**Background**

We supply steering and joint modules to a large maker of radio-controlled cars and small robots, which reviews our supply agreement every year. We need a standard-size digital position servo with a metal gear train. Every unit must fit the same bay and respond alike, built from parts we can keep sourcing. Volume is 30,000 a year.

**Goals**

- Stall torque 2.07 N m and speed 458 degrees a second at 6 V; at 4.8 V, 1.69 N m and 60 degrees in 0.152 s.
- Hold 0.6 N m for long periods: 3 kg on a 20 mm horn.
- Commanded travel 120 degrees; play at the horn at most 2 degrees.
- A blocked horn must not destroy the motor or gears.

**Constraints**

- Bay opening 41 x 21 mm; four 4.5 mm mounting holes on 48 x 10 mm.
- At most 60 mm across the mounting ears, 30 mm deep below them and 45 mm high over the output shaft.
- At most 70 g with its lead.
- Horns have the standard 25-tooth, 5.9 mm spline and an M3 centre screw.
- The lead has three 1.5 mm wires, at least 240 mm long, and a JR plug. It leaves at one end below the ears; its strain relief may project 6 mm.
- Dry use; no sealing against water.
- The maker is a small-gear and moulding shop. It cuts gear teeth no finer than module 0.3 and can't grind bores of a few millimetres.
- Assembly must need no shims or matched gears.

---

The bay settles the outline. I take a case of 40.5 x 20.5 mm, which leaves 0.25 mm a side in the opening. Everything else is a contest for the room inside it.

**Getting 2 N m out of a 20 mm wide case**

A coreless motor 17 mm across and 19 mm long fits upright across the width. I specify 1.05 ohm and 22,400 rpm at 6 V, so its torque constant is 6 V / 2,346 rad/s = 0.00256 N m/A. Lead, plug and bridge are held to 0.10 ohm: 0.03 for two wires of 0.33 mm² copper, 0.04 for two bridge transistors and 0.03 for the plug. The motor would then stall at 6 / 1.15 = 5.2 A, so the controller reads its supply voltage and caps the current at 5 A. Taking off 0.2 A for drag and assuming 65% gear efficiency, a ratio of 259 gives 4.8 x 0.00256 x 259 x 0.65 = 2.07 N m. Free speed is 22,400 / 259 = 86 rpm, or 519 degrees a second; drag brings it to about 499. The ratio therefore spends the spare speed on torque.

Three meshes would need about 6.4:1 each, so a 10-tooth pinion would drive 64 teeth. Even at module 0.3 that wheel is 19.2 mm across its pitch circle, and the gear room is under 18 mm wide. Four meshes do it: 50/10, 52/11, 29/9 and 34/10. The first two use module 0.3, the last two 0.5.

Four centre distances of 9, 9.5, 9.5 and 11 mm laid end to end would take 39 mm before any wheel radius is added. I fold the train instead. Gears 1 and 3 share a middle pin, and gear 2 turns above the motor. All the axes lie in the case's middle plane, with the motor 20 mm from the output.

Gear 2 has to stand on something, yet the motor pinion is directly below. A moulded tower covers the pinion and carries gear 2's pin, and wheel 2 is a bell that drops over the tower. The tower is cut back so that wheel 1 can pass it from above. With gear 2 on the motor's axis, only about 0.15 mm of plastic would remain between pin and cut. Moving it back 0.5 mm leaves about 0.65 mm.

**Teeth, pins and bearings at stall**

The last mesh carries 2.07 / 0.0085 = 244 N. With a tooth form factor of 0.23 and 3.5 mm in mesh, the output wheel's roots see 244 / (3.5 x 0.5 x 0.23) = 606 MPa. That rules out aluminium, so the output gear is case-hardened 16MnCr5, in one piece with its spline.

Allowing for losses, gear 3 carries 0.68 N m and gear 2 carries 0.23 N m. Wheel 3's roots then see about 255 MPa and wheel 2's about 290 MPa, which 7075-T6 could take with its yield of 500 MPa. Its flanks couldn't: wheel 3's would be slightly above their yield at stall and bed in under repeated stalls. Wheels 2 and 3, loaded nearly alike, are therefore of hardened 42CrMo4, which adds about 4 g. Their flanks are pressed at up to about 1,400 MPa, and steel with a yield of 1,000 MPa takes some 1,700 in so narrow a contact. Pinion 3 meets the output wheel at about 2,000 MPa, so it is hardened further, to a yield of at least 1,300. Wheel 1 is of hard-anodised aluminium. All three have 42CrMo4 pinions pressed into them, the steel wheels by 0.01 mm instead of 0.03, as they give less. The pinion's own teeth, cut shorter, run on into the wheel as a key, so friction doesn't have to carry the torque.

The forces of both meshes on gear 3 push the middle pin the same way. Treated as simply supported over 10.8 mm, it bends under about 740 N mm. That is 940 MPa in a 2 mm pin and 2,230 MPa in a 1.5 mm one, which would yield. Both gear pins are bought 2 mm hardened dowels. Pinion bores are reamed to 2.03 mm before hardening, since they can't be ground afterwards.

The output turns in two ball bearings. A lower bearing set in the deck's floor would run into wheel 1, which comes within 3.4 mm of the output's axis. I put a 6 x 12 x 3 mm bearing inside the output gear itself, on a fixed journal of the deck. A 6 x 10 x 2.5 mm bearing sits in the cover. The tooth load of 260 N, including its radial part, puts 197 N on the lower and 62 N on the upper. A 20 mm horn pulls with 103 N. At mid-spline, and in the worst direction for each, this raises them to 245 and 214 N, against static ratings of 295 and 218 N.

**Reading the angle and stopping the shaft**

A potentiometer on the output reads its angle directly, so gear play doesn't accumulate in the reading. Its shaft passes up through the hollow journal into a slot in the output gear. The slot is 1.51 +/-0.01 mm wide and the blade 1.5 +0.02/0 mm, so the reading can be off by 0.44 degrees either way at most.

A 2.5 mm spring pin in the gear, 6 mm from the axis, meets blocks in the cover 95 degrees either side of neutral. At stall it pushes with 345 N. Round cradles spread that to about 70 MPa, where a flat block would take it on a line.

**Four layers, and the motor's heat**

Turning against 0.6 N m takes 0.6 / (0.00256 x 259 x 0.65) = 1.4 A, or 1.6 A with the full drag. At 1.5 A the winding makes 1.5² x 1.05 = 2.4 W of heat. A fully moulded case would trap it. I make the layer round the motor from extruded 6063, milled to 17.1 mm for the 17.0 mm can. Extrusion gives the motor seat, screw channels and board room in one section; sawing, milling and anodising finish it.

The bottom cover, gear deck and top cover are PA6-GF30 mouldings, which suit 30,000 a year and carry the many seats without machining. They are parted so that every feature draws along the height. Brass bushes take the middle pin at the deck and both pins at the cover. The gears are hobbed. The output gear starts as a cold-headed blank, because its wheel is three times as wide as its shaft.

Moulded centres vary, so I hold the axis seats to a 0.12 mm zone and thin the wheels' teeth. Wheels 2 and 3 have no anodising to thicken them, so theirs are thinned 0.025 mm less than wheel 1's. After coating, backlash is 0.06 mm in the first three meshes and 0.05 mm in the last. The tower pin locates the cover, and one spigot 29 mm away stops it turning. The spigot sits in a slot pointing at that pin, so a difference in shrinkage can't force the axes apart.

**Board, lead and assembly**

The two-layer board lies flat beside the motor, trapped between shell and bottom cover. It takes three wires from the lead, two to the motor and three to the sensor. The 265 mm lead leaves through a rubber grommet at the lower seam, where the case squeezes the rubber onto the wires.

The motor stands in a nest and the deck is screwed to it. Gear 1, gear 2, the output and gear 3 drop in from above in that order, then the upper bearing and cover. Two top screws hold this half together. It is turned over once for the sensor, shell, board, grommet and bottom cover, and four 2 x 28 mm screws close the stack. Removing those four opens the electronics while the gears stay shut; all six come out for the gears.

**Against the brief**

- Torque and speed at 6 V: 2.07 N m and 499 degrees a second by calculation. Torque has no margin and rests on the assumed 65%, so it is to be tested.
- At 4.8 V: 4.8 / 1.15 - 0.2 = 3.97 A, and 3.97 x 0.00256 x 259 x 0.65 = 1.71 N m against 1.69, with 0.152 s against 0.152. Just reached by calculation, without margin and on the assumed 65%, so it is to be tested. With 0.15 ohm in lead, plug and bridge, 3.8 A would give only 1.64 N m. A winding 10 K warmer gives 1.65, so keeping the rating warm takes a stronger motor; the speed leaves no room for a higher ratio.
- Lasting 0.6 N m: held by calculation, but hot; to be tested. The shell has about 1,500 mm² of side; at 10 W/m²K, a steady 2.4 W would heat it by 160 K if nothing else helped. Once the horn has stood still for 2 s the controller therefore eases the current to the least that keeps it there, and gives some back as soon as the sensor sees it move. That is at most 0.6 / (0.00256 x 259) = 0.9 A, so 0.9² x 1.05 = 0.85 W, which still heats the shell by 57 K, or about 0.9 x 0.65 = 0.59 A and 24 K with friction's help. Copper gains 0.39% of resistance per K, which turns the 57 K into 57 / (1 - 57 x 0.0039) = 73 K. The controller never lets the 3 kg go to save heat, so the label warns that the case gets hot. At 73 K above the room the shell burns at a touch, and a label doesn't prevent that: it needs a guard or more cooling, and the buyer has yet to say which the bay allows. Whether motor and board last at that heat is part of the test.
- Travel: met, 120 degrees, with stops beyond it.
- Play: 0.5 degrees in the gears and up to 0.9 from end to end in the sensor's slot, so 1.4 if they add. At the widest centres the gears' share grows to about 1 degree and the sum comes close to 2. Gear 3's clearance of 0.02 mm on its pin adds about 0.2 and takes it just past 2, and gear 2's pin and the bearings add a little more. The 0.12 mm zone must therefore shrink before release. To be tested. A slot held only to +/-0.015 mm would add another 0.2 degrees, so I accept the closer gauging.
- Blocked horn: to be tested. The winding makes 26 W at stall, so its life depends on the controller falling back after 2 s and then easing the current as it does under a load. The hardened wheels 2 and 3 bear the stall on their flanks; their press fit on the pinions is to be tried.
- Holes and horn: met, with the specified patterns and M3 thread.
- Bay: the case clears it by 0.25 mm a side, but its way in isn't shown. The grommet reaches past the 41 mm opening, so the lead end has to go in first, at a tilt; that is to be tried in the bay. If it jams, the grommet must be shortened.
- Envelope: met, at 54.4 mm over the ears, 26.6 mm below them and 40.7 mm high.
- Mass: about 65 g estimated, to be weighed.
- Lead: met, at 265 mm with a JR plug; the grommet projects 4.9 mm.
- Dry use: met. The case is unsealed.
- Tooling: met, with module 0.3 the finest gear teeth and no ground pinion bores. The spline's finer teeth are broached.
- Assembly: no shims or matched gears are planned; free running on moulded centres is to be tested on the first lot.
- Like response and supply: not shown. The sensor still needs a limit on its linearity, and motor, sensor and controller need assured or second sources.

The upper bearing is the other weak spot. A horn mounted further out than mid-spline can take it past its static rating at stall, and so can a stall against the stops, at about 230 N. This stays open: before release the cover needs a bearing with a higher static rating, and a seat to suit.

**Before it may hold 3 kg**

The controller is bought programmed, so the model can't show how it holds. That is the first test, since a load hangs on it: the eased current must keep 3 kg up at 4.8 and at 6 V, cold and at full heat. The servo isn't released before that, nor before motor, play and steel wheels are tested. It has no brake, so a lost supply can drop the load; the buyer must be asked whether it may.

design.py (build123d, millimetres) builds the pieces and their assembly, and ends with product, the parts list, where each made piece names the folder of its shop programs. Its other words: bodies: what moves as one, the first standing still; joins: how the copies of a body hold; joints: a tree, each at 0 in the pose drawn; couples: gears, screws, belts and cables; cables: drawn only; order: each copy with the way it comes from, and how far; show: about six seconds of the product at work; yearly: how many are made in a year; spec: the ratings, loads, sizes and flows of such a product; drives: what moves each axis; tools: tool points with their payload; tolerances: datums, sizes and fits that matter, by piece. Part 1 of 2:

FILE: design.py
"""JX PDI-a standard-size digital servo with a coreless motor and four spur stages, 2.07 N m at 6 V."""

from collections import namedtuple
from math import acos, atan2, copysign, cos, degrees, pi, radians, sin, tan

from build123d import *


# The case stands on its base: X runs toward the lead, Y across, Z up the output shaft.
LENGTH, WIDTH, HEIGHT, CORNER_R = 40.5, 20.5, 36.5, 0.8
SHELL_Z, DECK_Z, COVER_Z = 5.5, 17.8, 24.1  # the three seams
WALL, SEAM_WALL, INSIDE_R = 1.2, 1.5, 0.4
DRAFT, SKIN_DRAFT = 0.6, 1.0
LEAD_IN, PLAY = 0.3, 0.1
OUTPUT_X, MIDDLE_X = 10.0, -1.0  # all four axes are centred on their places by tuning the moulds' pins
AXIS_ZONE, PILOT_BAND = 0.12, 0.04  # the zone that each axis' seat keeps to, and plus or minus on the motor's pilot bore
MOTOR_X, TOWER_X = -10.0, -10.5  # gear 2 stands back from the motor's axis, so that gear 1 drops in past its tower

# Screws
CASE_SCREW_D, CASE_SCREW_L, CASE_SCREW_X, CASE_SCREW_Y = 2.0, 28, 17.75, 7.75
CASE_SCREWS = [(sx * CASE_SCREW_X, sy * CASE_SCREW_Y) for sx in (1, -1) for sy in (1, -1)]
CASE_HOLE_D, CASE_PILOT_D, POST_D = 2.2, 1.6, 4.0
TOP_SCREW_D, TOP_SCREW_L, TOP_SCREW_Z = 1.7, 16, 34.0
TOP_SCREWS = [(3.1, 8.0), (3.1, -8.0)]
TOP_HOLE_D, TOP_PILOT_D = 1.85, 1.35
MOTOR_SCREW_D, MOTOR_SCREW_L, MOTOR_SCREW_Y = 1.6, 3, 5.5
SENSOR_SCREW_L, SENSOR_SCREW_Y = 5, 6.8

# Top cover
COVER_L, COVER_W = 40.3, 20.3
EAR_Z, EAR_T, EAR_SPAN, EAR_W, EAR_R = 26.6, 2.5, 54.4, 19.9, 2.0
MOUNT_PITCH, MOUNT_D, MOUNT_SLOT = (48, 10), 4.5, 2.4  # standard servo bay: four holes on 48 x 10
EAR_RIB_SPAN, EAR_RIB_W, EAR_RIB_H = 49.8, 1.0, 1.1
SHOULDER_Z, END_BEVEL, FALL_X, FALL_Z = 33.0, 1.6, -8.0, 31.2
PLATEAU_Z, PLATEAU_W, PLATEAU_R, PLATEAU_X, PLATEAU_DRAFT = 35.0, 18.3, 9.4, -15.4, 3
PAD_X, PAD_L, PAD_W, PAD_Z, PAD_R = -7.65, 12.0, 17.6, 36.1, 0.8
PAD_RIM, LABEL_Z, LABEL_T = 0.7, 35.7, 0.2
LABEL_L, LABEL_W = (size - 2 * PAD_RIM - 0.3 for size in (PAD_L, PAD_W))
CAP_D, CAP_Z = 4.9, 35.65
BOSS_D, BOSS_Z, CROWN_D = 12.5, 36.1, 11.0
RIBS, RIB_W, RIB_END, RIB_Z = 6, 1.0, 8.7, 35.5
EDGE_R, DETAIL_R, EAR_BLEND = 0.25, 0.15, 0.4
SEAT_BOSS_D, SEAT_BOSS_Z, SEAT_D = 4.0, 34.3, 3.35
# The tower pin sets the cover on the deck, and one far spigot clocks it, in a slot that points at that pin
SPIGOT_AT, SPIGOT_D, SPIGOT_H, SPIGOT_DRAFT = CASE_SCREWS[0], 3.2, 1.0, 3
SPIGOT_PLAY, SPIGOT_FLOAT = 0.02, 0.3  # across the slot, and along it for the two mouldings' shrinkage
SPIGOT_WAY = degrees(atan2(SPIGOT_AT[1], SPIGOT_AT[0] - TOWER_X))
STOP_ANGLE, STOP_L, STOP_Y, STOP_CRADLE, STOP_CORE, STOP_CORE_Y = 95, 4.3, 3.9, 0.85, 1.4, 7.2

# Bottom cover, shell and deck
BEVEL_Z, BEVEL, NOTCH, NOTCH_Z = 2.3, 15, 5.1, 1.3
BASE_T = 1.0
RIM, REBATE, REBATE_R, TONGUE_H = 0.6, 1.15, 1.3, 0.9
MOTOR_SEAT_D, WEB = 17.1, 1.15  # milled close to the motor's can, to take its heat
FLOOR_Z = 20.3  # underside of the deck's floor
TOWER_D, TOWER_NECK_D, TOWER_ROOF_Z, WHEEL_ROOM = 7.0, 5.0, 23.8, 0.15
PEDESTAL_D = 7.6  # under the lower bearing's inner ring
JAW_W = 8.4  # of the shell's full wall round the grommet

# Lead and grommet
LEAD_Z, WIRE_D = 4.5, 1.5
COIL_X, COIL_Y, COIL_R, COIL_PITCH = 52, 22, 20, 3
FLANGE_W, FLANGE_H, FLANGE_T, FLANGE_R = 7.7, 4.7, 1.3, 0.7
BOOT_ROOT, BOOT_TIP, BOOT_L, BOOT_BLEND = (5.9, 3.2), (5.5, 2.6), 3.6, 0.4
NECK_W, NECK_H, COLLAR_W, COLLAR_H, COLLAR_T = 6.0, 3.0, 7.8, 4.4, 1.2
SLEEVE_W, SLEEVE_H = 3 * WIRE_D - 0.2, WIRE_D - 0.2  # the way through the grommet is tight on the wires
GRIP_H = NECK_H - 0.3  # the case's notch squeezes the neck's rubber from 0.85 to 0.6 a side, onto the wires

MOTOR_D, CAN_L, BRUSH_CAP_D, BRUSH_CAP_L = 17.0, 17.5, 10.0, 1.5
MOTOR_BOSS_D, MOTOR_BOSS_H, MOTOR_SHAFT_D, MOTOR_SHAFT_L = 5.0, 1.0, 1.5, 3.2
KNURL_D, KNURL_RIDGES = 1.58, 12
MOTOR_TAB_X, MOTOR_TAB_Y = 5.5, 3.6
MOTOR_OHMS, MOTOR_RPM = 1.05, 22400  # its winding, and its free speed at 6 V
SENSOR_W, SENSOR_H, SENSOR_SHAFT_D, SENSOR_TAB_X, SENSOR_TAB_PITCH, SENSOR_TAB_L = 10.0, 5.0, 3.0, 3.5, 2.5, 1.5
SENSOR_Z, LUG_W, LUG_T, LUG_HOLE_D = FLOOR_Z - PLAY, 3.4, 1.5, 2.0
BLADE_T, BLADE_L, BLADE_EDGE = 1.5, 2.0, 0.3
Bearing = namedtuple("Bearing", "bore outer width inner_land outer_land")
UPPER_BEARING, LOWER_BEARING = Bearing(6, 10, 2.5, 7.0, 9.0), Bearing(6, 12, 3, 7.7, 10.3)  # static ratings 218 and 295 N
PLUG_L, PLUG_W, PLUG_T, PLUG_PITCH = 14.0, 7.9, 2.6, 2.54  # JR servo plug

# Control board
BOARD_X, BOARD_L, BOARD_W, BOARD_T, BOARD_R = 7.2, 16.8, 19.0, 1.0, 0.5
LEAD_PADS = [(6.4, y) for y in (2.3, 0, -2.3)]  # signal, supply, ground
MOTOR_PADS = [(-7.0, y) for y in (MOTOR_TAB_Y, -MOTOR_TAB_Y)]
SENSOR_PADS = [(6.5, y) for y in (7.6, 6.0, 4.4)]  # +3V3, wiper, ground
POWER_HOLE_D, SIGNAL_HOLE_D = 0.8, 0.5

# Gear train, 50/10 x 52/11 x 29/9 x 34/10 = 259
PRESSURE_ANGLE, ROOT_ROUND = 20, 0.3  # the roots are round to this height, in modules
# By these the teeth are thinned, the wheels' most, so that they run free on moulded centres; hard anodising gives 0.025 back, and zinc 0.01
BACKLASH, ANODISED, PLATED, BLACKENED = 0.015, 0.07, 0.045, 0.045  # blackening gives nothing back
Teeth = namedtuple("Teeth", "module count shift thinned topped")
MOTOR_PINION, WHEEL_1 = Teeth(0.3, 10, 0.4, BACKLASH, 0.04), Teeth(0.3, 50, -0.4, ANODISED, 0.06)
PINION_1, WHEEL_2 = Teeth(0.3, 11, 0.6, BACKLASH, 0.08), Teeth(0.3, 52, -0.43, BLACKENED, 0)
PINION_2, WHEEL_3 = Teeth(0.5, 9, 0.35, BACKLASH, 0.05), Teeth(0.5, 29, -0.35, BLACKENED, 0.15)
PINION_3, OUTPUT_WHEEL = Teeth(0.5, 10, 0.4, BACKLASH, 0.05), Teeth(0.5, 34, -0.4, PLATED, 0.1)
WHEEL_1_T, WHEEL_2_T, WHEEL_3_T, OUTPUT_T = 1.0, 1.5, 3.2, 4.0
GEAR_GAP, END_PLAY = 0.5, 0.2  # between the gears' wheels, and of the gears on their pins
OUTPUT_GAP, SHAFT_PLAY = 0.4, 0.15  # over the output's wheel, and of the output in its bearings
MOTOR_PINION_L, PINION_1_L, PINION_2_L, PINION_3_L = 1.9, WHEEL_2_T + 2 * GEAR_GAP, WHEEL_3_T + GEAR_GAP, 3.9
PRESS, LIGHT_PRESS = 0.03, 0.01
STUB_1_D, STUB_2_D, STUB_3_D = 3.6, 4.8, 5.3  # each pinion's teeth, cut down, key into its wheel
BELL_D, BELL_BORE, BELL_T = 10.0, 7.6, 1.6
PIN_D, MIDDLE_PIN_L, TOWER_PIN_L = 2.0, 14, 10  # hardened dowels, m6, pressed in at the deck and a push fit in the cover
PIN_SHORT = 0.2  # both stand under blind seats of the cover, so they are bought to a close length: never over, and at most this much under
GEAR_BORE, BUSH_BORE, TOWER_SEAT_D = PIN_D + 0.03, PIN_D + 0.02, PIN_D - LIGHT_PRESS
BUSH_D, BUSH_L, BUSH_EDGE, BUSH_PROUD = 3.5, 2.0, 0.15, 0.3  # the knurl on their seat is drawn plain
DECK_BUSH_D, DECK_FLANGE_D, DECK_FLANGE_T, DECK_BUSH_L = 4.5, 5.5, 0.4, 1.5  # knurled likewise
GEAR_1_Z = FLOOR_Z + WALL + DECK_FLANGE_T
GEAR_2_Z = GEAR_1_Z + WHEEL_1_T + GEAR_GAP
GEAR_3_Z = GEAR_1_Z + WHEEL_1_T + PINION_1_L
GEAR_3_TOP = GEAR_3_Z + PINION_3_L + WHEEL_3_T
TOWER_Z = GEAR_3_TOP - PINION_2_L - BELL_T
BELL_H = TOWER_Z + BELL_T - GEAR_2_Z
OUTPUT_Z, OUTPUT_TOP = GEAR_2_Z, GEAR_3_Z + PINION_3_L - OUTPUT_GAP  # the end of the output's hub, and its wheel's upper face
BUSH_Z = GEAR_3_TOP + END_PLAY  # thrust faces of the cover's bushes
UPPER_Z = BUSH_Z + BUSH_PROUD  # underside of the upper bearing and of the cover's bosses
TOWER_PIN_Z, TOWER_BORE = TOWER_ROOF_Z + 0.8, MOTOR_BOSS_D + PLAY
JOURNAL_TOP = OUTPUT_Z + LOWER_BEARING.width - PLAY

# Output gear: the standard 25-tooth servo spline, 5.9 across, its 90 degree teeth as wide as their gaps, with an M3 thread
SPLINE_TEETH, SPLINE_D, SPLINE_ROOT_D, SPLINE_LAND, SPLINE_L, SPLINE_EDGE = 25, 5.9, 5.34, 0.08, 4.2, 0.4
HORN_THREAD, HORN_THREAD_L, HORN_HOLE_L, HORN_SINK = 3.0, 5.0, 7.0, 0.25
OUTPUT_L, WHEEL_TOP = HEIGHT + SPLINE_L - OUTPUT_Z, OUTPUT_TOP - OUTPUT_Z
SPLINE_NECK_D, SPLINE_NECK_L = 5.3, 0.6  # the broach's run-out, inside the cover's boss
HUB_D, HUB_L = 14.6, WHEEL_TOP - OUTPUT_T
COLLAR_D, COLLAR_R, RELIEF_D, RELIEF, POCKET_EDGE = 6.6, 0.4, 8.5, 0.2, 0.3
JOURNAL_D, POCKET_D = UPPER_BEARING.bore - 0.005, LOWER_BEARING.outer - LIGHT_PRESS  # h5, a push fit, and N6
SLOT_W, SLOT_L, SLOT_DEPTH = BLADE_T + 0.01, 3.8, 2.0  # the sensor's blade is snug in it, and slips along it under end thrust
SLOT_BAND, BLADE_OVER = 0.01, 0.02  # plus or minus on the slot's width, which is masked from the zinc, and what the bought blade may be over its size
STOP_PIN_D, STOP_PIN_L, STOP_PIN_R = 2.5, 5, 6.0
STOP_PIN_DEPTH, STOP_PIN_WALL, STOP_PIN_SLOT = 2.1, 0.5, 0.3
TRAVEL = 120


def polar(radius, angle):
    return radius * cos(angle), radius * sin(angle)


def tip_d(teeth):
    return teeth.module * (teeth.count + 2 + 2 * teeth.shift) - teeth.topped


def gear_face(teeth, across=None):
    """Involute teeth, the first on +X; across cuts their tips down to that diameter."""
    module, count, shift, thinned, _ = teeth
    pitch_r, angle = module * count / 2, radians(PRESSURE_ANGLE)
    base_r, root_r, tip_r = pitch_r * cos(angle), pitch_r + (shift - 1.25) * module, (across or tip_d(teeth)) / 2
    involute = lambda a: tan(a) - a
    half = lambda r: (pi / 2 + 2 * shift * tan(angle)) / count - thinned / (2 * pitch_r) + involute(angle) - involute(acos(min(base_r / r, 1)))
    foot_r = root_r + ROOT_ROUND * module
    start_r = max(base_r, foot_r)
    if start_r - foot_r < 0.1 * module:
        foot_r = start_r
    flank = (start_r, (start_r + tip_r) / 2, tip_r)
    edges, step = [], 2 * pi / count
    for k in range(count):
        at = k * step
        for side in (-1, 1):
            edges.append(Edge.make_three_point_arc(*(polar(r, at + side * half(r)) for r in flank)))
            if foot_r < start_r:
                edges.append(Edge.make_line(*(polar(r, at + side * half(r)) for r in (foot_r, start_r))))
        edges.append(Edge.make_three_point_arc(*(polar(tip_r, at + side * half(tip_r)) for side in (-1, 0, 1))))
        edges.append(Edge.make_three_point_arc(polar(foot_r, at + half(foot_r)), polar(root_r, at + step / 2), polar(foot_r, at + step - half(foot_r))))
    face = Face(Wire(edges))
    return face if face.normal_at().Z > 0 else -face


def level(z):
    return Plane.XY.offset(z)


def peg(d, start, end, places=((0, 0),), taper=DRAFT, mode=Mode.ADD):
    """A round boss, d across at height start, that narrows by its draft toward height end."""
    r, narrow = d / 2, d / 2 - abs(end - start) * tan(radians(taper))
    with Locations(*[(x, y, (start + end) / 2) for x, y in places]):
        if taper:
            Cone(*((r, narrow) if end > start else (narrow, r)), abs(end - start), mode=mode)
        else:
            Cylinder(r, abs(end - start), mode=mode)


def drafted(outline, start, end, taper):
    """An outline at height start, drawn out to height end, where it is narrower by its draft."""
    with BuildPart() as block:
        extrude(Pos(0, 0, start) * outline, amount=end - start, dir=(0, 0, 1))
        if taper:
            sides = [face for face in block.faces() if abs(face.normal_at().Z) < 0.5]
            draft(sides, Plane((0, 0, start), z_dir=(0, 0, end - start)), taper)
    return block.part


def slab(length, width, radius, start, end, places=((0, 0),), taper=DRAFT, mode=Mode.ADD):
    """A block with rounded corners, length by width at height start, that narrows by its draft toward height end."""
    with BuildSketch() as outline:
        RectangleRounded(length, width, radius) if radius else Rectangle(length, width)
    block = drafted(outline.sketch, start, end, taper)
    with Locations(*places):
        add(block, mode=mode)


def hole(d, mouth, end, places=((0, 0),), taper=0, lead_in=0):
    """A hole from height mouth to height end, with a lead-in chamfer at its mouth."""
    peg(d, mouth, end, places, taper, Mode.SUBTRACT)
    if lead_in:
        peg(d + 2 * lead_in, mouth, mouth + copysign(1.5 * lead_in, end - mouth), places, 45, Mode.SUBTRACT)


def turned(points):
    """The half section of a round piece, from (diameter, height) pairs."""
    with BuildSketch(Plane.XZ) as section:
        Polygon(*[(d / 2, z) for d, z in points], align=None)
    return section.sketch


def side_cut(*outlines):
    """Takes away outlines in X and Z, right across the case."""
    with BuildSketch(Plane.XZ) as cut:
        for outline in outlines:
            Polygon(*outline, align=None)
    extrude(cut.sketch, amount=WIDTH, both=True, mode=Mode.SUBTRACT)


def above(a, b):
    """All that lies above the line through a and b, as far as the case reaches."""
    height = lambda x: a[1] + (b[1] - a[1]) * (x - a[0]) / (b[0] - a[0])
    left, right = min(a[0], b[0]) - 1, max(a[0], b[0]) + 1
    return [(left, height(left)), (right, height(right)), (right, HEIGHT + 2), (left, HEIGHT + 2)]


def cover_body(inset):
    """The top cover's shouldered box and its plateau; with an inset, the room inside them."""
    end, shoulder, top = COVER_L / 2 - inset, SHOULDER_Z - inset, PLATEAU_Z - inset
    with BuildPart() as box:
        slab(COVER_L - 2 * inset, COVER_W - 2 * inset, CORNER_R, COVER_Z if inset else EAR_Z, shoulder, taper=DRAFT if inset else SKIN_DRAFT)
        side_cut(above((-COVER_L / 2, FALL_Z - inset), (FALL_X, shoulder)),
                 above((end - END_BEVEL + inset / 2, shoulder), (end, shoulder - END_BEVEL + inset / 2)))
        if not inset:
            fillet(box.edges().filter_by(lambda edge: min(end.Z for end in edge.vertices()) > EAR_Z + 1), EDGE_R)
    foot = FALL_Z - 0.5 - inset
    spread = (top - foot) * tan(radians(PLATEAU_DRAFT)) - inset
    with BuildSketch() as outline:
        with Locations((OUTPUT_X, 0)):
            Circle(PLATEAU_R + spread)
            Rectangle(OUTPUT_X + end - 0.3, PLATEAU_W + 2 * spread, align=(Align.MAX, Align.CENTER))
    with BuildPart() as plateau:
        add(drafted(outline.sketch, foot, top, PLATEAU_DRAFT))
        side_cut(above((0.4 - COVER_L / 2 + inset / 2, FALL_Z - inset), (PLATEAU_X + inset / 2, top)))
        fillet(plateau.edges().filter_by(lambda edge: edge.center().Z > FALL_Z + 1.5 - inset and edge.length > 1 and abs(edge.tangent_at().Z) < 0.9), EDGE_R)
    return box.part + plateau.part


def root_blends():
    """The blend from each ear up into the cover's end wall."""
    wall, top = COVER_L / 2 - EAR_T * tan(radians(SKIN_DRAFT)), EAR_Z + EAR_T
    with BuildPart(mode=Mode.PRIVATE) as blends:
        with BuildSketch(Plane.XZ):
            with Locations((0, top)):
                Rectangle(2 * (wall + 0.8 * EAR_BLEND), 0.8 * EAR_BLEND, align=(Align.CENTER, Align.MIN))
            with Locations(*[(side * (wall + EAR_BLEND), top + EAR_BLEND) for side in (1, -1)]):
                Circle(EAR_BLEND + 0.02, mode=Mode.SUBTRACT)
        extrude(amount=COVER_W / 2 - CORNER_R, both=True)
    return blends.part


def top_cover_skin():
    """The outside of the top cover, as one solid."""
    body = cover_body(0)
    with BuildSketch() as ears:  # flush with the cover's sides at their roots
        corners = [(EAR_SPAN / 2, EAR_W / 2), (COVER_L / 2 - CORNER_R, COVER_W / 2)]
        Polygon(*[(sx * x, sy * y) for sx, sy in ((1, 1), (-1, 1), (-1, -1), (1, -1)) for x, y in corners[::sx * sy]], align=None)
        fillet(ears.vertices().filter_by(lambda corner: abs(corner.X) > COVER_L / 2), EAR_R)
        with GridLocations(*MOUNT_PITCH, 2, 2):
            Circle(MOUNT_D / 2, mode=Mode.SUBTRACT)
        with GridLocations(EAR_SPAN, MOUNT_PITCH[1], 2, 2):
            Rectangle(EAR_SPAN - MOUNT_PITCH[0], MOUNT_SLOT, mode=Mode.SUBTRACT)
    with BuildPart() as flange:
        add(drafted(ears.sketch, EAR_Z, EAR_Z + EAR_T, SKIN_DRAFT))
    with BuildPart() as ear_rib:
        slab(EAR_RIB_SPAN, EAR_RIB_W, 0.3, EAR_Z + EAR_T, EAR_Z + EAR_T + EAR_RIB_H, taper=3)
        fillet(ear_rib.edges().group_by(Axis.Z)[-1], DETAIL_R)
    with BuildPart() as cap:
        peg(CAP_D, PLATEAU_Z, CAP_Z, [(MIDDLE_X, 0)], 10)
        fillet(cap.edges().group_by(Axis.Z)[-1], DETAIL_R)
    with BuildPart() as pad:
        slab(PAD_L, PAD_W, PAD_R, PLATEAU_Z, PAD_Z, [(PAD_X, 0)], 3)
        fillet(pad.edges().group_by(Axis.Z)[-1], EDGE_R)
    with BuildPart() as boss:
        peg(BOSS_D, PLATEAU_Z, BOSS_Z, [(OUTPUT_X, 0)], 3)
        fillet(boss.edges().group_by(Axis.Z)[-1], EDGE_R)
        peg(CROWN_D + 0.2, BOSS_Z, HEIGHT, [(OUTPUT_X, 0)], 15)
    with BuildPart() as rib:
        slab(RIB_END, RIB_W, 0.3, PLATEAU_Z, RIB_Z, [(RIB_END / 2, 0)], 10)
        fillet(rib.edges().group_by(Axis.Z)[-1], DETAIL_R)
    with BuildPart() as skin:
        add(body)
        slab(COVER_L, COVER_W, CORNER_R, EAR_Z, COVER_Z, taper=0)
        # ears with their open holes and ribs
        add([flange.part, root_blends(), ear_rib.part])
        # label pad, cap of the middle pin, bearing boss and its ribs
        add([pad.part, cap.part, boss.part])
        with Locations((OUTPUT_X, 0)):
            with PolarLocations(0, RIBS):
                add(rib.part)
        slab(PAD_L - 2 * PAD_RIM, PAD_W - 2 * PAD_RIM, PAD_R, PAD_Z, LABEL_Z, [(PAD_X, 0)], 3, Mode.SUBTRACT)
        # sunk seats of the two top screws
        peg(SEAT_BOSS_D, SHOULDER_Z - 0.2, SEAT_BOSS_Z, TOP_SCREWS, SKIN_DRAFT)
        hole(SEAT_D, PLATEAU_Z, TOP_SCREW_Z, TOP_SCREWS, SKIN_DRAFT)
    return skin.part


def stop_blocks(ceiling):
    """Two blocks, fast to ceiling and wall, end the stop pin's way. Each takes it in a round cradle, and is cored at its far corner."""
    x, y = polar(STOP_PIN_R, radians(STOP_ANGLE))
    back, foot = OUTPUT_X + x - STOP_PIN_D / 2 + STOP_CRADLE - STOP_L, OUTPUT_TOP + OUTPUT_GAP
    with BuildPart() as blocks:
        slab(STOP_L, WIDTH - 2 * STOP_Y, 0.3, ceiling, foot, [(back + STOP_L / 2, side * WIDTH / 2) for side in (1, -1)])
        hole(STOP_PIN_D + 0.08, foot, UPPER_Z - PLAY, [(OUTPUT_X + x, side * y) for side in (1, -1)], DRAFT)
        hole(tip_d(WHEEL_3) + 2 * OUTPUT_GAP, foot, ceiling, [(MIDDLE_X, 0)], DRAFT)
        hole(UPPER_BEARING.outer + 4 * PLAY, foot, ceiling, [(OUTPUT_X, 0)], DRAFT)
        hole(STOP_CORE, foot, ceiling, [(back + STOP_CORE + PLAY, side * STOP_CORE_Y) for side in (1, -1)], DRAFT)
    return blocks.part


def make_top_cover():
    skin, room = top_cover_skin(), cover_body(WALL)
    output, pins = [(OUTPUT_X, 0)], [(MIDDLE_X, 0), (TOWER_X, 0)]
    ceiling, bearing_top = PLATEAU_Z - WALL, UPPER_Z + UPPER_BEARING.width + SHAFT_PLAY
    blocks = stop_blocks(ceiling)
    with BuildPart() as hollow:  # the room for the gears, less all that stands in it
        add(room)
        corner_posts(ceiling, COVER_Z)
        # a boss under each top screw, and two ribs that guide it and carry its pull down to the deck
        peg(TOP_HOLE_D + 1.8, ceiling, UPPER_Z, TOP_SCREWS, mode=Mode.SUBTRACT)
        guides = [(x + side * (TOP_HOLE_D + RIB_W + 0.1) / 2, y + copysign(1, y)) for x, y in TOP_SCREWS for side in (1, -1)]
        slab(RIB_W + 0.05, 2.6, 0.3, ceiling, COVER_Z, guides, mode=Mode.SUBTRACT)
        peg(UPPER_BEARING.outer + 2 * WALL, ceiling, UPPER_Z, output, mode=Mode.SUBTRACT)
        peg(BUSH_D + 2, ceiling, UPPER_Z, pins, mode=Mode.SUBTRACT)
        add(blocks, mode=Mode.SUBTRACT)
    with BuildPart() as cover:
        add(skin)
        add(hollow.part, mode=Mode.SUBTRACT)
        # the spigot that clocks it on the deck, and the case screws' pilot holes
        peg(SPIGOT_D, COVER_Z, COVER_Z - SPIGOT_H, [SPIGOT_AT], SPIGOT_DRAFT)
        for x, y in CASE_SCREWS:
            mouth = COVER_Z - SPIGOT_H if (x, y) == SPIGOT_AT else COVER_Z
            hole(CASE_PILOT_D, mouth, SHOULDER_Z - END_BEVEL if x > 0 else FALL_Z - WALL, [(x, y)], DRAFT, 0.2)
        hole(TOP_HOLE_D, TOP_SCREW_Z, SHOULDER_Z - WALL - 0.1, TOP_SCREWS)
        # seats of the upper bearing and of the two bushes
        hole(UPPER_BEARING.outer, UPPER_Z, bearing_top, output, lead_in=0.1)
        hole(UPPER_BEARING.outer - 1.4, bearing_top, bearing_top + PLAY, output)
        hole(UPPER_BEARING.bore + 0.3, bearing_top, HEIGHT, output)
        hole(BUSH_D - PRESS, UPPER_Z, BUSH_Z + BUSH_L, pins, lead_in=0.2)
    return cover.part


def tongue(start, end):
    """Stands in the shell's rebate; its draft leads it in."""
    inset = RIM + PLAY
    slab(LENGTH - 2 * inset, WIDTH - 2 * inset, REBATE_R, start, end, taper=10)


def corner_posts(start, end, d=POST_D):
    """Four posts round the case screws, which run into the walls; they are left out of a room."""
    places = [(x + copysign(1, x), y + copysign(1, y)) for x, y in CASE_SCREWS]
    slab(d + 2, d + 2, d / 2, start, end, places, mode=Mode.SUBTRACT)


def tray(mouth, floor, post_d=POST_D):
    """The room inside the deck or the bottom cover."""
    with BuildPart() as room:
        slab(LENGTH - 2 * SEAM_WALL, WIDTH - 2 * SEAM_WALL, CORNER_R, mouth, floor)
        fillet(room.edges().filter_by_position(Axis.Z, floor - 0.01, floor + 0.01), INSIDE_R)
        corner_posts(floor, mouth, post_d)
    return room.part


def deck_posts(floor_top):
    """The tower over the motor pinion, which carries the pin of gear 2, and the lower bearing's pedestal. Both are cut back clear of wheel 1."""
    with BuildPart() as posts:
        peg(TOWER_D, floor_top, TOWER_ROOF_Z + WALL, [(TOWER_X, 0)])
        peg(TOWER_NECK_D, TOWER_ROOF_Z + WALL, TOWER_Z, [(TOWER_X, 0)])
        peg(PEDESTAL_D, floor_top, OUTPUT_Z, [(OUTPUT_X, 0)])
        peg(tip_d(WHEEL_1) + 2 * WHEEL_ROOM, floor_top, TOWER_Z, [(MIDDLE_X, 0)], -DRAFT, Mode.SUBTRACT)
    return posts.part


def make_gear_deck():
    floor_top, output, middle = FLOOR_Z + WALL, [(OUTPUT_X, 0)], [(MIDDLE_X, 0)]
    sensor_screws = [(OUTPUT_X, side * SENSOR_SCREW_Y) for side in (1, -1)]
    lug_seat, posts = SENSOR_Z - SENSOR_H + LUG_T, deck_posts(floor_top)
    with BuildPart() as deck:
        slab(LENGTH, WIDTH, CORNER_R, DECK_Z, COVER_Z, taper=SKIN_DRAFT)
        chamfer(deck.edges().group_by(Axis.Z)[-1], 0.12)
        # all that follows is inside
        tongue(DECK_Z, DECK_Z - TONGUE_H)
        add([tray(DECK_Z - TONGUE_H, FLOOR_Z), tray(COVER_Z, floor_top, SPIGOT_D + 1.6)], mode=Mode.SUBTRACT)
        add(posts)
        # the motor's pilot and screw holes, and the seats of the two pins
        hole(TOWER_BORE, FLOOR_Z, TOWER_ROOF_Z, [(MOTOR_X, 0)], SKIN_DRAFT, LEAD_IN)
        hole(MOTOR_SCREW_D + 0.2, floor_top, FLOOR_Z, [(MOTOR_X, side * MOTOR_SCREW_Y) for side in (1, -1)])
        hole(TOWER_SEAT_D, TOWER_Z, TOWER_PIN_Z, [(TOWER_X, 0)], lead_in=0.1)
        hole(DECK_BUSH_D - PRESS, floor_top, FLOOR_Z, middle, lead_in=0.1)
        # journal of the lower bearing, and three ribs to its pedestal
        peg(LOWER_BEARING.bore, OUTPUT_Z, JOURNAL_TOP - LEAD_IN, output, 0)
        peg(LOWER_BEARING.bore, JOURNAL_TOP - LEAD_IN, JOURNAL_TOP, output, 30)
        for angle in (-90, 0, 90):
            with BuildSketch(Plane((OUTPUT_X, 0, 0), x_dir=(*polar(1, radians(angle)), 0), z_dir=(*polar(1, radians(angle - 90)), 0))):
                with Locations((LOWER_BEARING.bore / 2, floor_top)):
                    Rectangle(WIDTH / 2 - 1 - LOWER_BEARING.bore / 2, OUTPUT_Z - OUTPUT_GAP - floor_top, align=Align.MIN)
            extrude(amount=RIB_W / 2, both=True)
        # nest of the potentiometer, and the two bosses that its lugs are screwed down on
        with BuildSketch(level(FLOOR_Z)):
            with Locations(*output):
                Rectangle(SENSOR_W + 2, SENSOR_W + 2)
        extrude(amount=-1.5)
        with BuildSketch(level(FLOOR_Z)):
            with Locations(*output):
                SlotOverall(WIDTH - 2 * SEAM_WALL + 0.4, POST_D, rotation=90)
        extrude(amount=lug_seat - FLOOR_Z, taper=DRAFT)
        with BuildSketch(level(lug_seat)):
            with Locations(*output):
                Rectangle(SENSOR_W + 0.3, SENSOR_W + 0.3)
        extrude(amount=FLOOR_Z - lug_seat, taper=DRAFT, mode=Mode.SUBTRACT)
        hole(TOP_PILOT_D, lug_seat, FLOOR_Z + 0.5, sensor_screws, lead_in=0.1)
        hole(SENSOR_SHAFT_D + 0.4, FLOOR_Z, JOURNAL_TOP, output, DRAFT, LEAD_IN)
        # bosses of the top screws, the holes at the corners, and the slot for the cover's spigot
        peg(2 * TOP_SCREW_D, FLOOR_Z, DECK_Z, TOP_SCREWS)
        hole(TOP_HOLE_D + PLAY, COVER_Z, floor_top, TOP_SCREWS, DRAFT)
        hole(TOP_PILOT_D, floor_top, DECK_Z - TONGUE_H, TOP_SCREWS, lead_in=0.2)
        hole(CASE_HOLE_D, COVER_Z, DECK_Z - TONGUE_H, CASE_SCREWS)
        with BuildSketch(level(COVER_Z)):
            with Locations(SPIGOT_AT):
                SlotCenterToCenter(SPIGOT_FLOAT, SPIGOT_D + SPIGOT_PLAY, rotation=SPIGOT_WAY)
        extrude(amount=-SPIGOT_H - 2 * PLAY, taper=SPIGOT_DRAFT, mode=Mode.SUBTRACT)
    return deck.part


def shell_section(stock=0):
    """The extruded section: a seat for the motor, with two screw channels, a room for board and sensor, and a thicker wall for the grommet."""
    seat_r, inside = MOTOR_SEAT_D / 2, (LENGTH - 2 * WALL, WIDTH - 2 * WALL)
    with BuildSketch() as board_room:
        with Locations((inside[0] / 2, 0)):
            Rectangle(inside[0] / 2 - MOTOR_X - 6, inside[1], align=(Align.MAX, Align.CENTER))
        with Locations((MOTOR_X, 0)):
            Circle(seat_r + WEB, mode=Mode.SUBTRACT)
        fillet(board_room.vertices(), 0.5)
    with BuildSketch() as motor_room:
        with Locations((MOTOR_X, 0)):
            Circle(seat_r - stock)
        with Locations((-inside[0] / 2, 0)):
            Rectangle(2, 2 * CASE_SCREW_Y, align=(Align.MIN, Align.CENTER))
            Rectangle(4, 10, align=(Align.MIN, Align.CENTER))
        with Locations(*CASE_SCREWS[2:]):
            Circle(inside[0] / 2 - CASE_SCREW_X)
    with BuildSketch() as section:
        RectangleRounded(LENGTH, WIDTH, CORNER_R)
        add([board_room.sketch, motor_room.sketch], mode=Mode.SUBTRACT)
        with Locations((LENGTH / 2 - (WALL + SEAM_WALL) / 2, 0)):
            Trapezoid(JAW_W, SEAM_WALL - WALL, 45, rotation=90)
    return section.sketch


def make_middle_shell():
    height, section = DECK_Z - SHELL_Z, shell_section()
    with BuildPart() as shell:
        extrude(section, amount=height)
        # a rebate in each end takes the tongue of its neighbour; the lower one leaves the full wall round the grommet's notch
        with BuildSketch(level(height - REBATE)):
            RectangleRounded(LENGTH - 2 * RIM, WIDTH - 2 * RIM, REBATE_R)
        extrude(amount=REBATE, mode=Mode.SUBTRACT)
        with BuildSketch() as rebate:
            Rectangle(LENGTH - 2 * RIM, WIDTH - 2 * RIM)
            with Locations((LENGTH / 2, 0)):
                Rectangle(2 * (RIM + 3), JAW_W, mode=Mode.SUBTRACT)
            fillet(rebate.vertices(), REBATE_R)
        extrude(amount=REBATE, mode=Mode.SUBTRACT)
        with Locations((LENGTH / 2, 0, LEAD_Z - SHELL_Z)):
            Box(2 * SEAM_WALL + 1, NECK_W, GRIP_H, mode=Mode.SUBTRACT)
    return shell.part


def corner_notches(size, depth):
    corners = [(sx * LENGTH / 2, sy * WIDTH / 2) for sx in (1, -1) for sy in (1, -1)]
    slab(2 * size, 2 * size, size / 2, 0, depth, corners, 3, Mode.SUBTRACT)


def bottom_cover_skin():
    """The outside of the bottom cover, as one solid."""
    with BuildPart() as skin:
        slab(LENGTH, WIDTH, CORNER_R, SHELL_Z, BEVEL_Z)
        inset = (SHELL_Z - BEVEL_Z) * tan(radians(DRAFT))
        slab(LENGTH - 2 * inset, WIDTH - 2 * inset, CORNER_R - inset, BEVEL_Z, 0, taper=BEVEL)
        fillet(skin.edges().group_by(Axis.Z)[0], DETAIL_R)
        corner_notches(NOTCH, NOTCH_Z)
    return skin.part


def make_bottom_cover():
    skin, top = bottom_cover_skin(), SHELL_Z + TONGUE_H
    with BuildPart() as hollow:
        add(tray(top, BASE_T))
        corner_notches(NOTCH + BASE_T, NOTCH_Z + BASE_T)
    with BuildPart() as cover:
        add(skin)
        # the tongue leaves room for the board, which lies on the rim, and for the shell's wall at the grommet
        tongue(SHELL_Z, top)
        slab(BOARD_L + 0.2, WIDTH, 0, top, SHELL_Z, [(BOARD_X, 0)], 0, Mode.SUBTRACT)
        slab(2 * SEAM_WALL + 1, JAW_W + 2 * (REBATE_R + PLAY), 0, top, SHELL_Z, [(LENGTH / 2, 0)], 0, Mode.SUBTRACT)
        add(hollow.part, mode=Mode.SUBTRACT)
        slab(2 * SEAM_WALL + 1, NECK_W + 0.05, 0, top, LEAD_Z - GRIP_H / 2, [(LENGTH / 2, 0)], mode=Mode.SUBTRACT)
        hole(CASE_HOLE_D, NOTCH_Z, top, CASE_SCREWS)
    return cover.part


def make_grommet():
    """Along Z, from the case's outer face."""
    with BuildPart() as grommet:
        with BuildSketch():
            RectangleRounded(FLANGE_H, FLANGE_W, FLANGE_R)
        extrude(amount=FLANGE_T)
        fillet(grommet.edges().group_by(Axis.Z)[-1], 0.25)
        for z, (wide, high) in ((FLANGE_T, BOOT_ROOT), (FLANGE_T + BOOT_L, BOOT_TIP)):
            with BuildSketch(level(z)):
                RectangleRounded(high, wide, 0.8)
        loft()
        fillet(grommet.faces().filter_by(Plane.XY).sort_by(Axis.Z)[1].inner_wires()[0].edges(), BOOT_BLEND)
        # neck and inner collar
        with BuildSketch():
            RectangleRounded(NECK_H, NECK_W, 0.3)
        extrude(amount=-SEAM_WALL)
        with BuildSketch(level(-SEAM_WALL)):
            RectangleRounded(COLLAR_H, COLLAR_W, 0.5)
        extrude(amount=-COLLAR_T)
        with BuildSketch():
            SlotOverall(SLEEVE_W, SLEEVE_H, rotation=90)
        extrude(amount=FLANGE_T + BOOT_L, both=True, mode=Mode.SUBTRACT)
    return grommet.part


def make_label():
    with BuildPart() as label:
        with BuildSketch():
            RectangleRounded(LABEL_L, LABEL_W, PAD_R)
        extrude(amount=LABEL_T)
    return label.part


def make_control_board():
    with BuildPart() as board:
        with BuildSketch():
            RectangleRounded(BOARD_L, BOARD_W, BOARD_R)
        extrude(amount=BOARD_T)
        hole(POWER_HOLE_D, 0, BOARD_T, LEAD_PADS + MOTOR_PADS)
        hole(SIGNAL_HOLE_D, 0, BOARD_T, SENSOR_PADS)
    return board.part


def pinion_section(teeth, stub_d, stub_l, length):
    """A pinion's blank, its stub end on z = 0."""
    top, edge = stub_l + length, 0.15
    return [(GEAR_BORE, 0), (stub_d - 2 * edge, 0), (stub_d, edge), (stub_d, stub_l), (tip_d(teeth), stub_l),
            (tip_d(teeth), top - edge), (tip_d(teeth) - 2 * edge, top), (GEAR_BORE, top)]


def pinion(teeth, stub_d, stub_l, length):
    with BuildPart() as gear:
        revolve(turned(pinion_section(teeth, stub_d, stub_l, length)), Axis.Z)
        extrude(gear_face(teeth, tip_d(teeth) + 0.02), amount=stub_l + length, mode=Mode.INTERSECT)
    return gear.part


def pilot_d(teeth):
    """The drilled hole in a pinion's wheel, which clears the fillets at the pinion's roots."""
    return round(teeth.module * (teeth.count - 2.5 + 2 * (teeth.shift + ROOT_ROUND)) + 0.08, 1)


def socket(teeth, stub_d, depth, press=PRESS):
    """The drilled and broached hole that a pinion's stub is pressed into."""
    hole(pilot_d(teeth), 0, depth)
    extrude(gear_face(teeth, stub_d - press), amount=depth, mode=Mode.SUBTRACT)


def make_motor_pinion():
    with BuildPart() as gear:
        extrude(gear_face(MOTOR_PINION), amount=MOTOR_PINION_L)
        hole(MOTOR_SHAFT_D, 0, MOTOR_PINION_L, lead_in=0.1)
    return gear.part


def make_pinion_1():
    return pinion(PINION_1, STUB_1_D, WHEEL_1_T, PINION_1_L)


def make_pinion_2():
    return pinion(PINION_2, STUB_2_D, BELL_T, PINION_2_L)


def make_pinion_3():
    return pinion(PINION_3, STUB_3_D, WHEEL_3_T, PINION_3_L)


def make_wheel_1():
    with BuildPart() as wheel:
        extrude(gear_face(WHEEL_1), amount=WHEEL_1_T)
        socket(PINION_1, STUB_1_D, WHEEL_1_T)
    return wheel.part


def make_wheel_2():
    """A bell that covers the deck's tower."""
    with BuildPart() as wheel:
        extrude(gear_face(WHEEL_2), amount=WHEEL_2_T)
        revolve(turned([(0, 0), (BELL_D, 0), (BELL_D, BELL_H - LEAD_IN), (BELL_D - 2 * LEAD_IN, BELL_H), (0, BELL_H)]), Axis.Z)
        hole(BELL_BORE, 0, BELL_H - BELL_T, lead_in=LEAD_IN)
        socket(PINION_2, STUB_2_D, BELL_H, LIGHT_PRESS)
    return wheel.part


def make_wheel_3():
    with BuildPart() as wheel:
        extrude(gear_face(WHEEL_3), amount=WHEEL_3_T)
        socket(PINION_3, STUB_3_D, WHEEL_3_T, LIGHT_PRESS)
    return wheel.part


def output_section():
    """The turned outside of the output gear, from the spline's end down to the hub."""
    collar, neck, rim = UPPER_Z - OUTPUT_Z, OUTPUT_L - SPLINE_L - SPLINE_NECK_L, tip_d(OUTPUT_WHEEL)
    return [(SPLINE_D - 2 * SPLINE_EDGE, OUTPUT_L), (SPLINE_D, OUTPUT_L - SPLINE_EDGE), (SPLINE_D, neck), (JOURNAL_D, neck - LEAD_IN),
            (JOURNAL_D, collar), (COLLAR_D, collar), (COLLAR_D, WHEEL_TOP), (rim, WHEEL_TOP), (rim, HUB_L), (HUB_D, HUB_L), (HUB_D, 0)]


def spline_outline():
    """The corners of the serration: straight flanks between equal lands at crest and root."""
    step, land = 2 * pi / SPLINE_TEETH, 2 * SPLINE_LAND / (SPLINE_D + SPLINE_ROOT_D)
    return [polar(d / 2, (k + turn) * step + side * land) for k in range(SPLINE_TEETH) for d, turn in ((SPLINE_D - 0.01, 0), (SPLINE_ROOT_D, 0.5)) for side in (-1, 1)]


def make_output_gear():
    pocket = LOWER_BEARING.width
    with BuildPart() as gear:
        revolve(turned([(0, OUTPUT_L), *output_section(), (0, 0)]), Axis.Z)
        fillet(gear.edges().filter_by_position(Axis.Z, WHEEL_TOP - 0.01, WHEEL_TOP + 0.01).filter_by(GeomType.CIRCLE).sort_by(SortBy.RADIUS)[0], COLLAR_R)
        extrude(gear_face(OUTPUT_WHEEL, tip_d(OUTPUT_WHEEL) + 0.02), amount=OUTPUT_L, mode=Mode.INTERSECT)
        with BuildSketch(level(OUTPUT_L - SPLINE_L)):
            Circle(SPLINE_D)
            Circle(SPLINE_NECK_D / 2, mode=Mode.SUBTRACT)
        extrude(amount=-SPLINE_NECK_L, mode=Mode.SUBTRACT)
        with BuildSketch(level(OUTPUT_L)):
            Circle(SPLINE_D)
            Polygon(*spline_outline(), align=None, mode=Mode.SUBTRACT)
        extrude(amount=-SPLINE_L, mode=Mode.SUBTRACT)
        hole(HORN_THREAD, OUTPUT_L, OUTPUT_L - HORN_THREAD_L, lead_in=HORN_SINK)
        hole(HORN_THREAD - 0.5, OUTPUT_L, OUTPUT_L - HORN_HOLE_L)
        # the lower bearing's pocket, the sensor's slot with its lead-in, and the stop pin's hole
        hole(POCKET_D, 0, pocket, lead_in=POCKET_EDGE)
        hole(RELIEF_D, pocket, pocket + RELIEF)
        with BuildSketch(level(pocket + RELIEF)):
            SlotOverall(SLOT_L, SLOT_W)
        extrude(amount=SLOT_DEPTH, mode=Mode.SUBTRACT)
        chamfer(gear.edges().filter_by(lambda edge: abs(edge.center().Z - pocket - RELIEF) < 0.01 and edge.length < SLOT_L), LEAD_IN)
        hole(STOP_PIN_D, WHEEL_TOP, WHEEL_TOP - STOP_PIN_DEPTH, [(STOP_PIN_R, 0)])
    return gear.part


def make_pin_bush():
    with BuildPart() as bush:
        revolve(turned([(0, 0), (BUSH_D - 2 * BUSH_EDGE, 0), (BUSH_D, BUSH_EDGE), (BUSH_D, BUSH_L), (0, BUSH_L)]), Axis.Z)
        hole(BUSH_BORE, BUSH_L, 0, lead_in=BUSH_EDGE)
    return bush.part


def make_deck_bush():
    """Its flange lies on the deck's floor and is the thrust face of gear 1."""
    under = DECK_BUSH_L - DECK_FLANGE_T
    with BuildPart() as bush:
        revolve(turned([(0, 0), (DECK_BUSH_D - 2 * BUSH_EDGE, 0), (DECK_BUSH_D, BUSH_EDGE), (DECK_BUSH_D, under), (DECK_FLANGE_D, under),
                        (DECK_FLANGE_D, DECK_BUSH_L), (0, DECK_BUSH_L)]), Axis.Z)
        hole(PIN_D, DECK_BUSH_L, 0, lead_in=BUSH_EDGE)
    return bush.part


def dowel(d, length):
    with BuildPart() as pin:
        peg(d, 0, length, taper=0)
        chamfer(pin.edges().filter_by(GeomType.CIRCLE), d / 10)
    return pin.part


def make_middle_pin():
    return dowel(PIN_D + LIGHT_PRESS, MIDDLE_PIN_L)


def make_tower_pin():
    return dowel(PIN_D + LIGHT_PRESS, TOWER_PIN_L)


def make_stop_pin():
    """A slotted spring pin, as it sits in its hole."""
    solid = dowel(STOP_PIN_D + LIGHT_PRESS, STOP_PIN_L)
    with BuildPart() as pin:
        add(solid)
        hole(STOP_PIN_D - 2 * STOP_PIN_WALL, 0, STOP_PIN_L)
        Box(STOP_PIN_D, STOP_PIN_SLOT, STOP_PIN_L, align=(Align.MAX, Align.CENTER, Align.MIN), mode=Mode.SUBTRACT)
    return pin.part


def ring(bore, outer, width):
    with BuildPart() as race:
        peg(outer, 0, width, taper=0)
        hole(bore, 0, width)
        chamfer(race.edges().filter_by(GeomType.CIRCLE), 0.1)
    return race.part


def inner_ring(bearing):
    return ring(bearing.bore, bearing.inner_land, bearing.width)


def outer_ring(bearing):
    race = ring(bearing.outer_land, bearing.outer, bearing.width)
    with BuildPart() as caged:
        peg(bearing.outer_land + 0.1, 0.4, bearing.width - 0.4, taper=0)
        hole(bearing.inner_land + 0.06, 0, bearing.width)
        add(race)
    return caged.part


def make_upper_inner_ring():
    return inner_ring(UPPER_BEARING)


def make_upper_outer_ring():
    return outer_ring(UPPER_BEARING)


def make_lower_inner_ring():
    return inner_ring(LOWER_BEARING)


def make_lower_outer_ring():
    return outer_ring(LOWER_BEARING)


def make_motor():
    """Its front face on z = 0."""
    with BuildPart() as motor:
        peg(MOTOR_D, 0, -CAN_L, taper=0)
        chamfer(motor.edges().filter_by(GeomType.CIRCLE), 0.4)
        peg(MOTOR_BOSS_D, 0, MOTOR_BOSS_H, taper=0)
        peg(BRUSH_CAP_D, -CAN_L, -CAN_L - BRUSH_CAP_L, taper=0)
        with Locations(*[(MOTOR_TAB_X, side * MOTOR_TAB_Y, -CAN_L) for side in (1, -1)]):
            Box(0.3, 1.2, 1.3, align=(Align.CENTER, Align.CENTER, Align.MAX))
        hole(MOTOR_SHAFT_D + 0.05, MOTOR_BOSS_H, -CAN_L)
        hole(MOTOR_SCREW_D, 0, -MOTOR_SCREW_L, [(0, side * MOTOR_SCREW_Y) for side in (1, -1)])
    return motor.part


def make_motor_rotor():
    """Its shaft, ground to r6, with the straight knurl that bites into the pinion."""
    edge, ridge = 0.15, KNURL_D - MOTOR_SHAFT_D
    with BuildPart() as rotor:
        peg(MOTOR_SHAFT_D + LIGHT_PRESS, PLAY - CAN_L, MOTOR_SHAFT_L, taper=0)
        chamfer(rotor.edges().filter_by(GeomType.CIRCLE), edge)
        with BuildSketch(level(MOTOR_SHAFT_L - 2 * edge)):
            with PolarLocations(KNURL_D / 2 - ridge, KNURL_RIDGES):
                RegularPolygon(ridge, 3)
        extrude(amount=4 * edge - MOTOR_PINION_L)
    return rotor.part


def make_potentiometer():
    """Its front face on z = 0. The holes in its two lugs are wide, so that it centres itself on the output gear before it is screwed down."""
    with BuildPart() as body:
        with BuildSketch():
            RectangleRounded(SENSOR_W, SENSOR_W, 1)
        extrude(amount=-SENSOR_H)
        with BuildSketch(level(-SENSOR_H)):
            SlotCenterToCenter(2 * SENSOR_SCREW_Y, LUG_W, rotation=90)
            with GridLocations(0, 2 * SENSOR_SCREW_Y, 1, 2):
                Circle(LUG_HOLE_D / 2, mode=Mode.SUBTRACT)
        extrude(amount=LUG_T)
        with Locations((SENSOR_TAB_X, 0, -SENSOR_H)):
            with GridLocations(0, SENSOR_TAB_PITCH, 1, 3):
                Box(0.3, 1, SENSOR_TAB_L, align=(Align.CENTER, Align.CENTER, Align.MAX))
        hole(SENSOR_SHAFT_D + 0.05, 0, 1 - SENSOR_H)
    return body.part

def make_potentiometer_shaft():
    top = OUTPUT_Z + LOWER_BEARING.width + RELIEF + SLOT_DEPTH - OUTPUT_GAP - SENSOR_Z
    with BuildPart() as shaft:
        peg(SENSOR_SHAFT_D, 1 + PLAY - SENSOR_H, top, taper=0)
        with Locations(*[(0, side * (BLADE_T + SENSOR_SHAFT_D) / 2, top) for side in (1, -1)]):
            Box(SENSOR_SHAFT_D, SENSOR_SHAFT_D, 2 * BLADE_L, mode=Mode.SUBTRACT)
        chamfer(shaft.edges().group_by(Axis.Z)[-1], BLADE_EDGE)
    return shaft.part


def pan_screw(d, length, head_d, head_h, crown_d, point_d, point_l):
    """A pan head with a cross recess; the face under the head is on z = 0."""
    with BuildPart() as screw:
        revolve(turned([(0, -length), (point_d, -length), (d, point_l - length), (d, 0), (head_d, 0), (head_d, head_h), (0, head_h)]), Axis.Z)
        fillet(screw.edges().group_by(Axis.Z)[-1].filter_by(GeomType.CIRCLE), (head_d - crown_d) / 2)
        for plane in (Plane.XZ, Plane.YZ):
            with BuildSketch(plane):
                Polygon((-0.38 * head_d, head_h), (-0.16 * head_d, 0.3 * head_h), (0.16 * head_d, 0.3 * head_h), (0.38 * head_d, head_h), align=None)
            extrude(amount=0.1 * head_d, both=True, mode=Mode.SUBTRACT)
        with BuildSketch(level(head_h)):
            RegularPolygon(0.3 * head_d, 4)
        extrude(amount=-0.7 * head_h, taper=12, mode=Mode.SUBTRACT)
    return screw.part


def make_case_screw():
    return pan_screw(CASE_SCREW_D, CASE_SCREW_L, 3.5, 1.25, 2.5, 1.3, 0.8)


def make_top_screw():
    return pan_screw(TOP_SCREW_D, TOP_SCREW_L, 3.2, 1.3, 2.6, 1.1, 0.6)


def make_sensor_screw():
    return pan_screw(TOP_SCREW_D, SENSOR_SCREW_L, 3.2, 1.3, 2.6, 1.1, 0.6)


def make_motor_screw():
    return pan_screw(MOTOR_SCREW_D, MOTOR_SCREW_L, 3.2, 1.3, 2.2, 1.2, 0.2)


def make_plug():
    """The wires enter at x = 0; two bevelled edges key it."""
    with BuildPart() as plug:
        Box(PLUG_L, PLUG_W, PLUG_T, align=(Align.MIN, Align.CENTER, Align.MIN))
        chamfer(plug.edges().filter_by(Axis.X).group_by(Axis.Z)[-1], 0.6)
        with Locations((PLUG_L, 0, PLUG_T / 2)):
            with GridLocations(0, PLUG_PITCH, 1, 3):
                Box(12, 1, 1, mode=Mode.SUBTRACT)
        with Locations((PLUG_L * 0.6, 0, PLUG_T)):
            with GridLocations(0, PLUG_PITCH, 1, 3):
                Box(3, 1.2, 0.6, mode=Mode.SUBTRACT)
    return plug.part


LYING = Location((0, 0, WIDTH / 2), (90, 0, 0))
UP, DOWN = [0, -1, 0], [0, 1, 0]


def place(x, y, z, turn=0, flip=False):
    return LYING * Location((x, y, z), (0, 0, turn)) * Rot(180 * flip, 0, 0)


def point(x, y, z):
    return [round(v, 3) for v in place(x, y, z).position]


def mesh_turn(gear, mate, mate_turn, toward):
    """The angle at which a gap of the gear meets its mate's tooth; toward is the way from the mate to the gear."""
    return (toward + 180 + 180 / gear.count - (mate_turn - toward) * mate.count / gear.count) % (360 / gear.count)


def wire(d, colour, stations):
    """A wire inside the case, through places and directions in the case's own axes."""
    return {"d": d, "finish": f"{colour} plastic", "through": [["case", point(*at), [dx, -dz, dy]] for at, (dx, dy, dz) in stations]}


def lead_wire(colour, pad, side):
    way = wire(WIRE_D, colour, [((BOARD_X + pad[0], pad[1], LEAD_Z), (1, 0, 0)),
                                *[((LENGTH / 2 + x, side * WIRE_D, LEAD_Z), (1, 0, 0)) for x in (-SEAM_WALL - COLLAR_T, FLANGE_T + BOOT_L)]])
    for x, y, z, heading, roll, pitch in COIL:
        (dx, dy), (up, out) = polar(1, radians(heading)), polar(side * pitch, radians(roll))
        way["through"].append(["case", [round(v, 2) for v in (x + out * dy, y - out * dx, z + up)], [round(dx, 3), round(dy, 3), 0]])
    return way


def sensor_wire(colour, pad, side):
    """From its tab, folded back over the board, to its pad: slack enough to lift the board out."""
    tab_y, (pad_x, pad_y) = side * SENSOR_TAB_PITCH, pad
    high, low = SENSOR_Z - SENSOR_H - SENSOR_TAB_L, SHELL_Z + BOARD_T + 2.5
    across = Vector(0, pad_y - tab_y, low - high)
    return wire(0.8, colour, [((OUTPUT_X + SENSOR_TAB_X - 0.15, tab_y, high + 0.4), (-1, 0, 0)), ((BOARD_X, tab_y, high), (-1, 0, 0)),
                              ((BOARD_X - across.length / 2, (tab_y + pad_y) / 2, (high + low) / 2), [round(v, 3) for v in across.normalized()]),
                              ((BOARD_X, pad_y, low), (1, 0, 0)), ((BOARD_X + pad_x - 2.5, pad_y, low), (1, 0, 0)),
                              ((BOARD_X + pad_x, pad_y, SHELL_Z + BOARD_T), (0, 0, -1))])


def tapping_screw(head, d, length, finish):
    return {"bought": f"{head} head cross-recess tapping screw {d:g} x {length}", "material": "steel", "finish": finish,
            "threads": [{"male": True, "d": d, "pitch": -0.6, "from": [0, 0, 0], "to": [0, 0, -length]}]}


GEAR_3_TURN = mesh_turn(PINION_3, OUTPUT_WHEEL, 0, 180)
GEAR_2_TURN = mesh_turn(PINION_2, WHEEL_3, GEAR_3_TURN, 180)
GEAR_1_TURN = mesh_turn(PINION_1, WHEEL_2, GEAR_2_TURN, 0)
ROTOR_TURN = mesh_turn(MOTOR_PINION, WHEEL_1, GEAR_1_TURN, 180)

ON_EDGE, PLUG_AT = 1.5 * WIRE_D, (COIL_X + 2, COIL_Y)
COIL = [(31, -2.4, WIDTH / 2, 22, 0, WIRE_D),
        *[(COIL_X + x, COIL_Y + y, ON_EDGE, 90 * k, 0, WIRE_D) for k in range(9) for x, y in [polar(COIL_R - COIL_PITCH * k / 4, radians(90 * k - 90))]],
        (PLUG_AT[0] + 7, COIL_Y - 7, ON_EDGE, 90, 45, WIRE_D), (*PLUG_AT, PLUG_T / 2, 180, 90, PLUG_PITCH)]
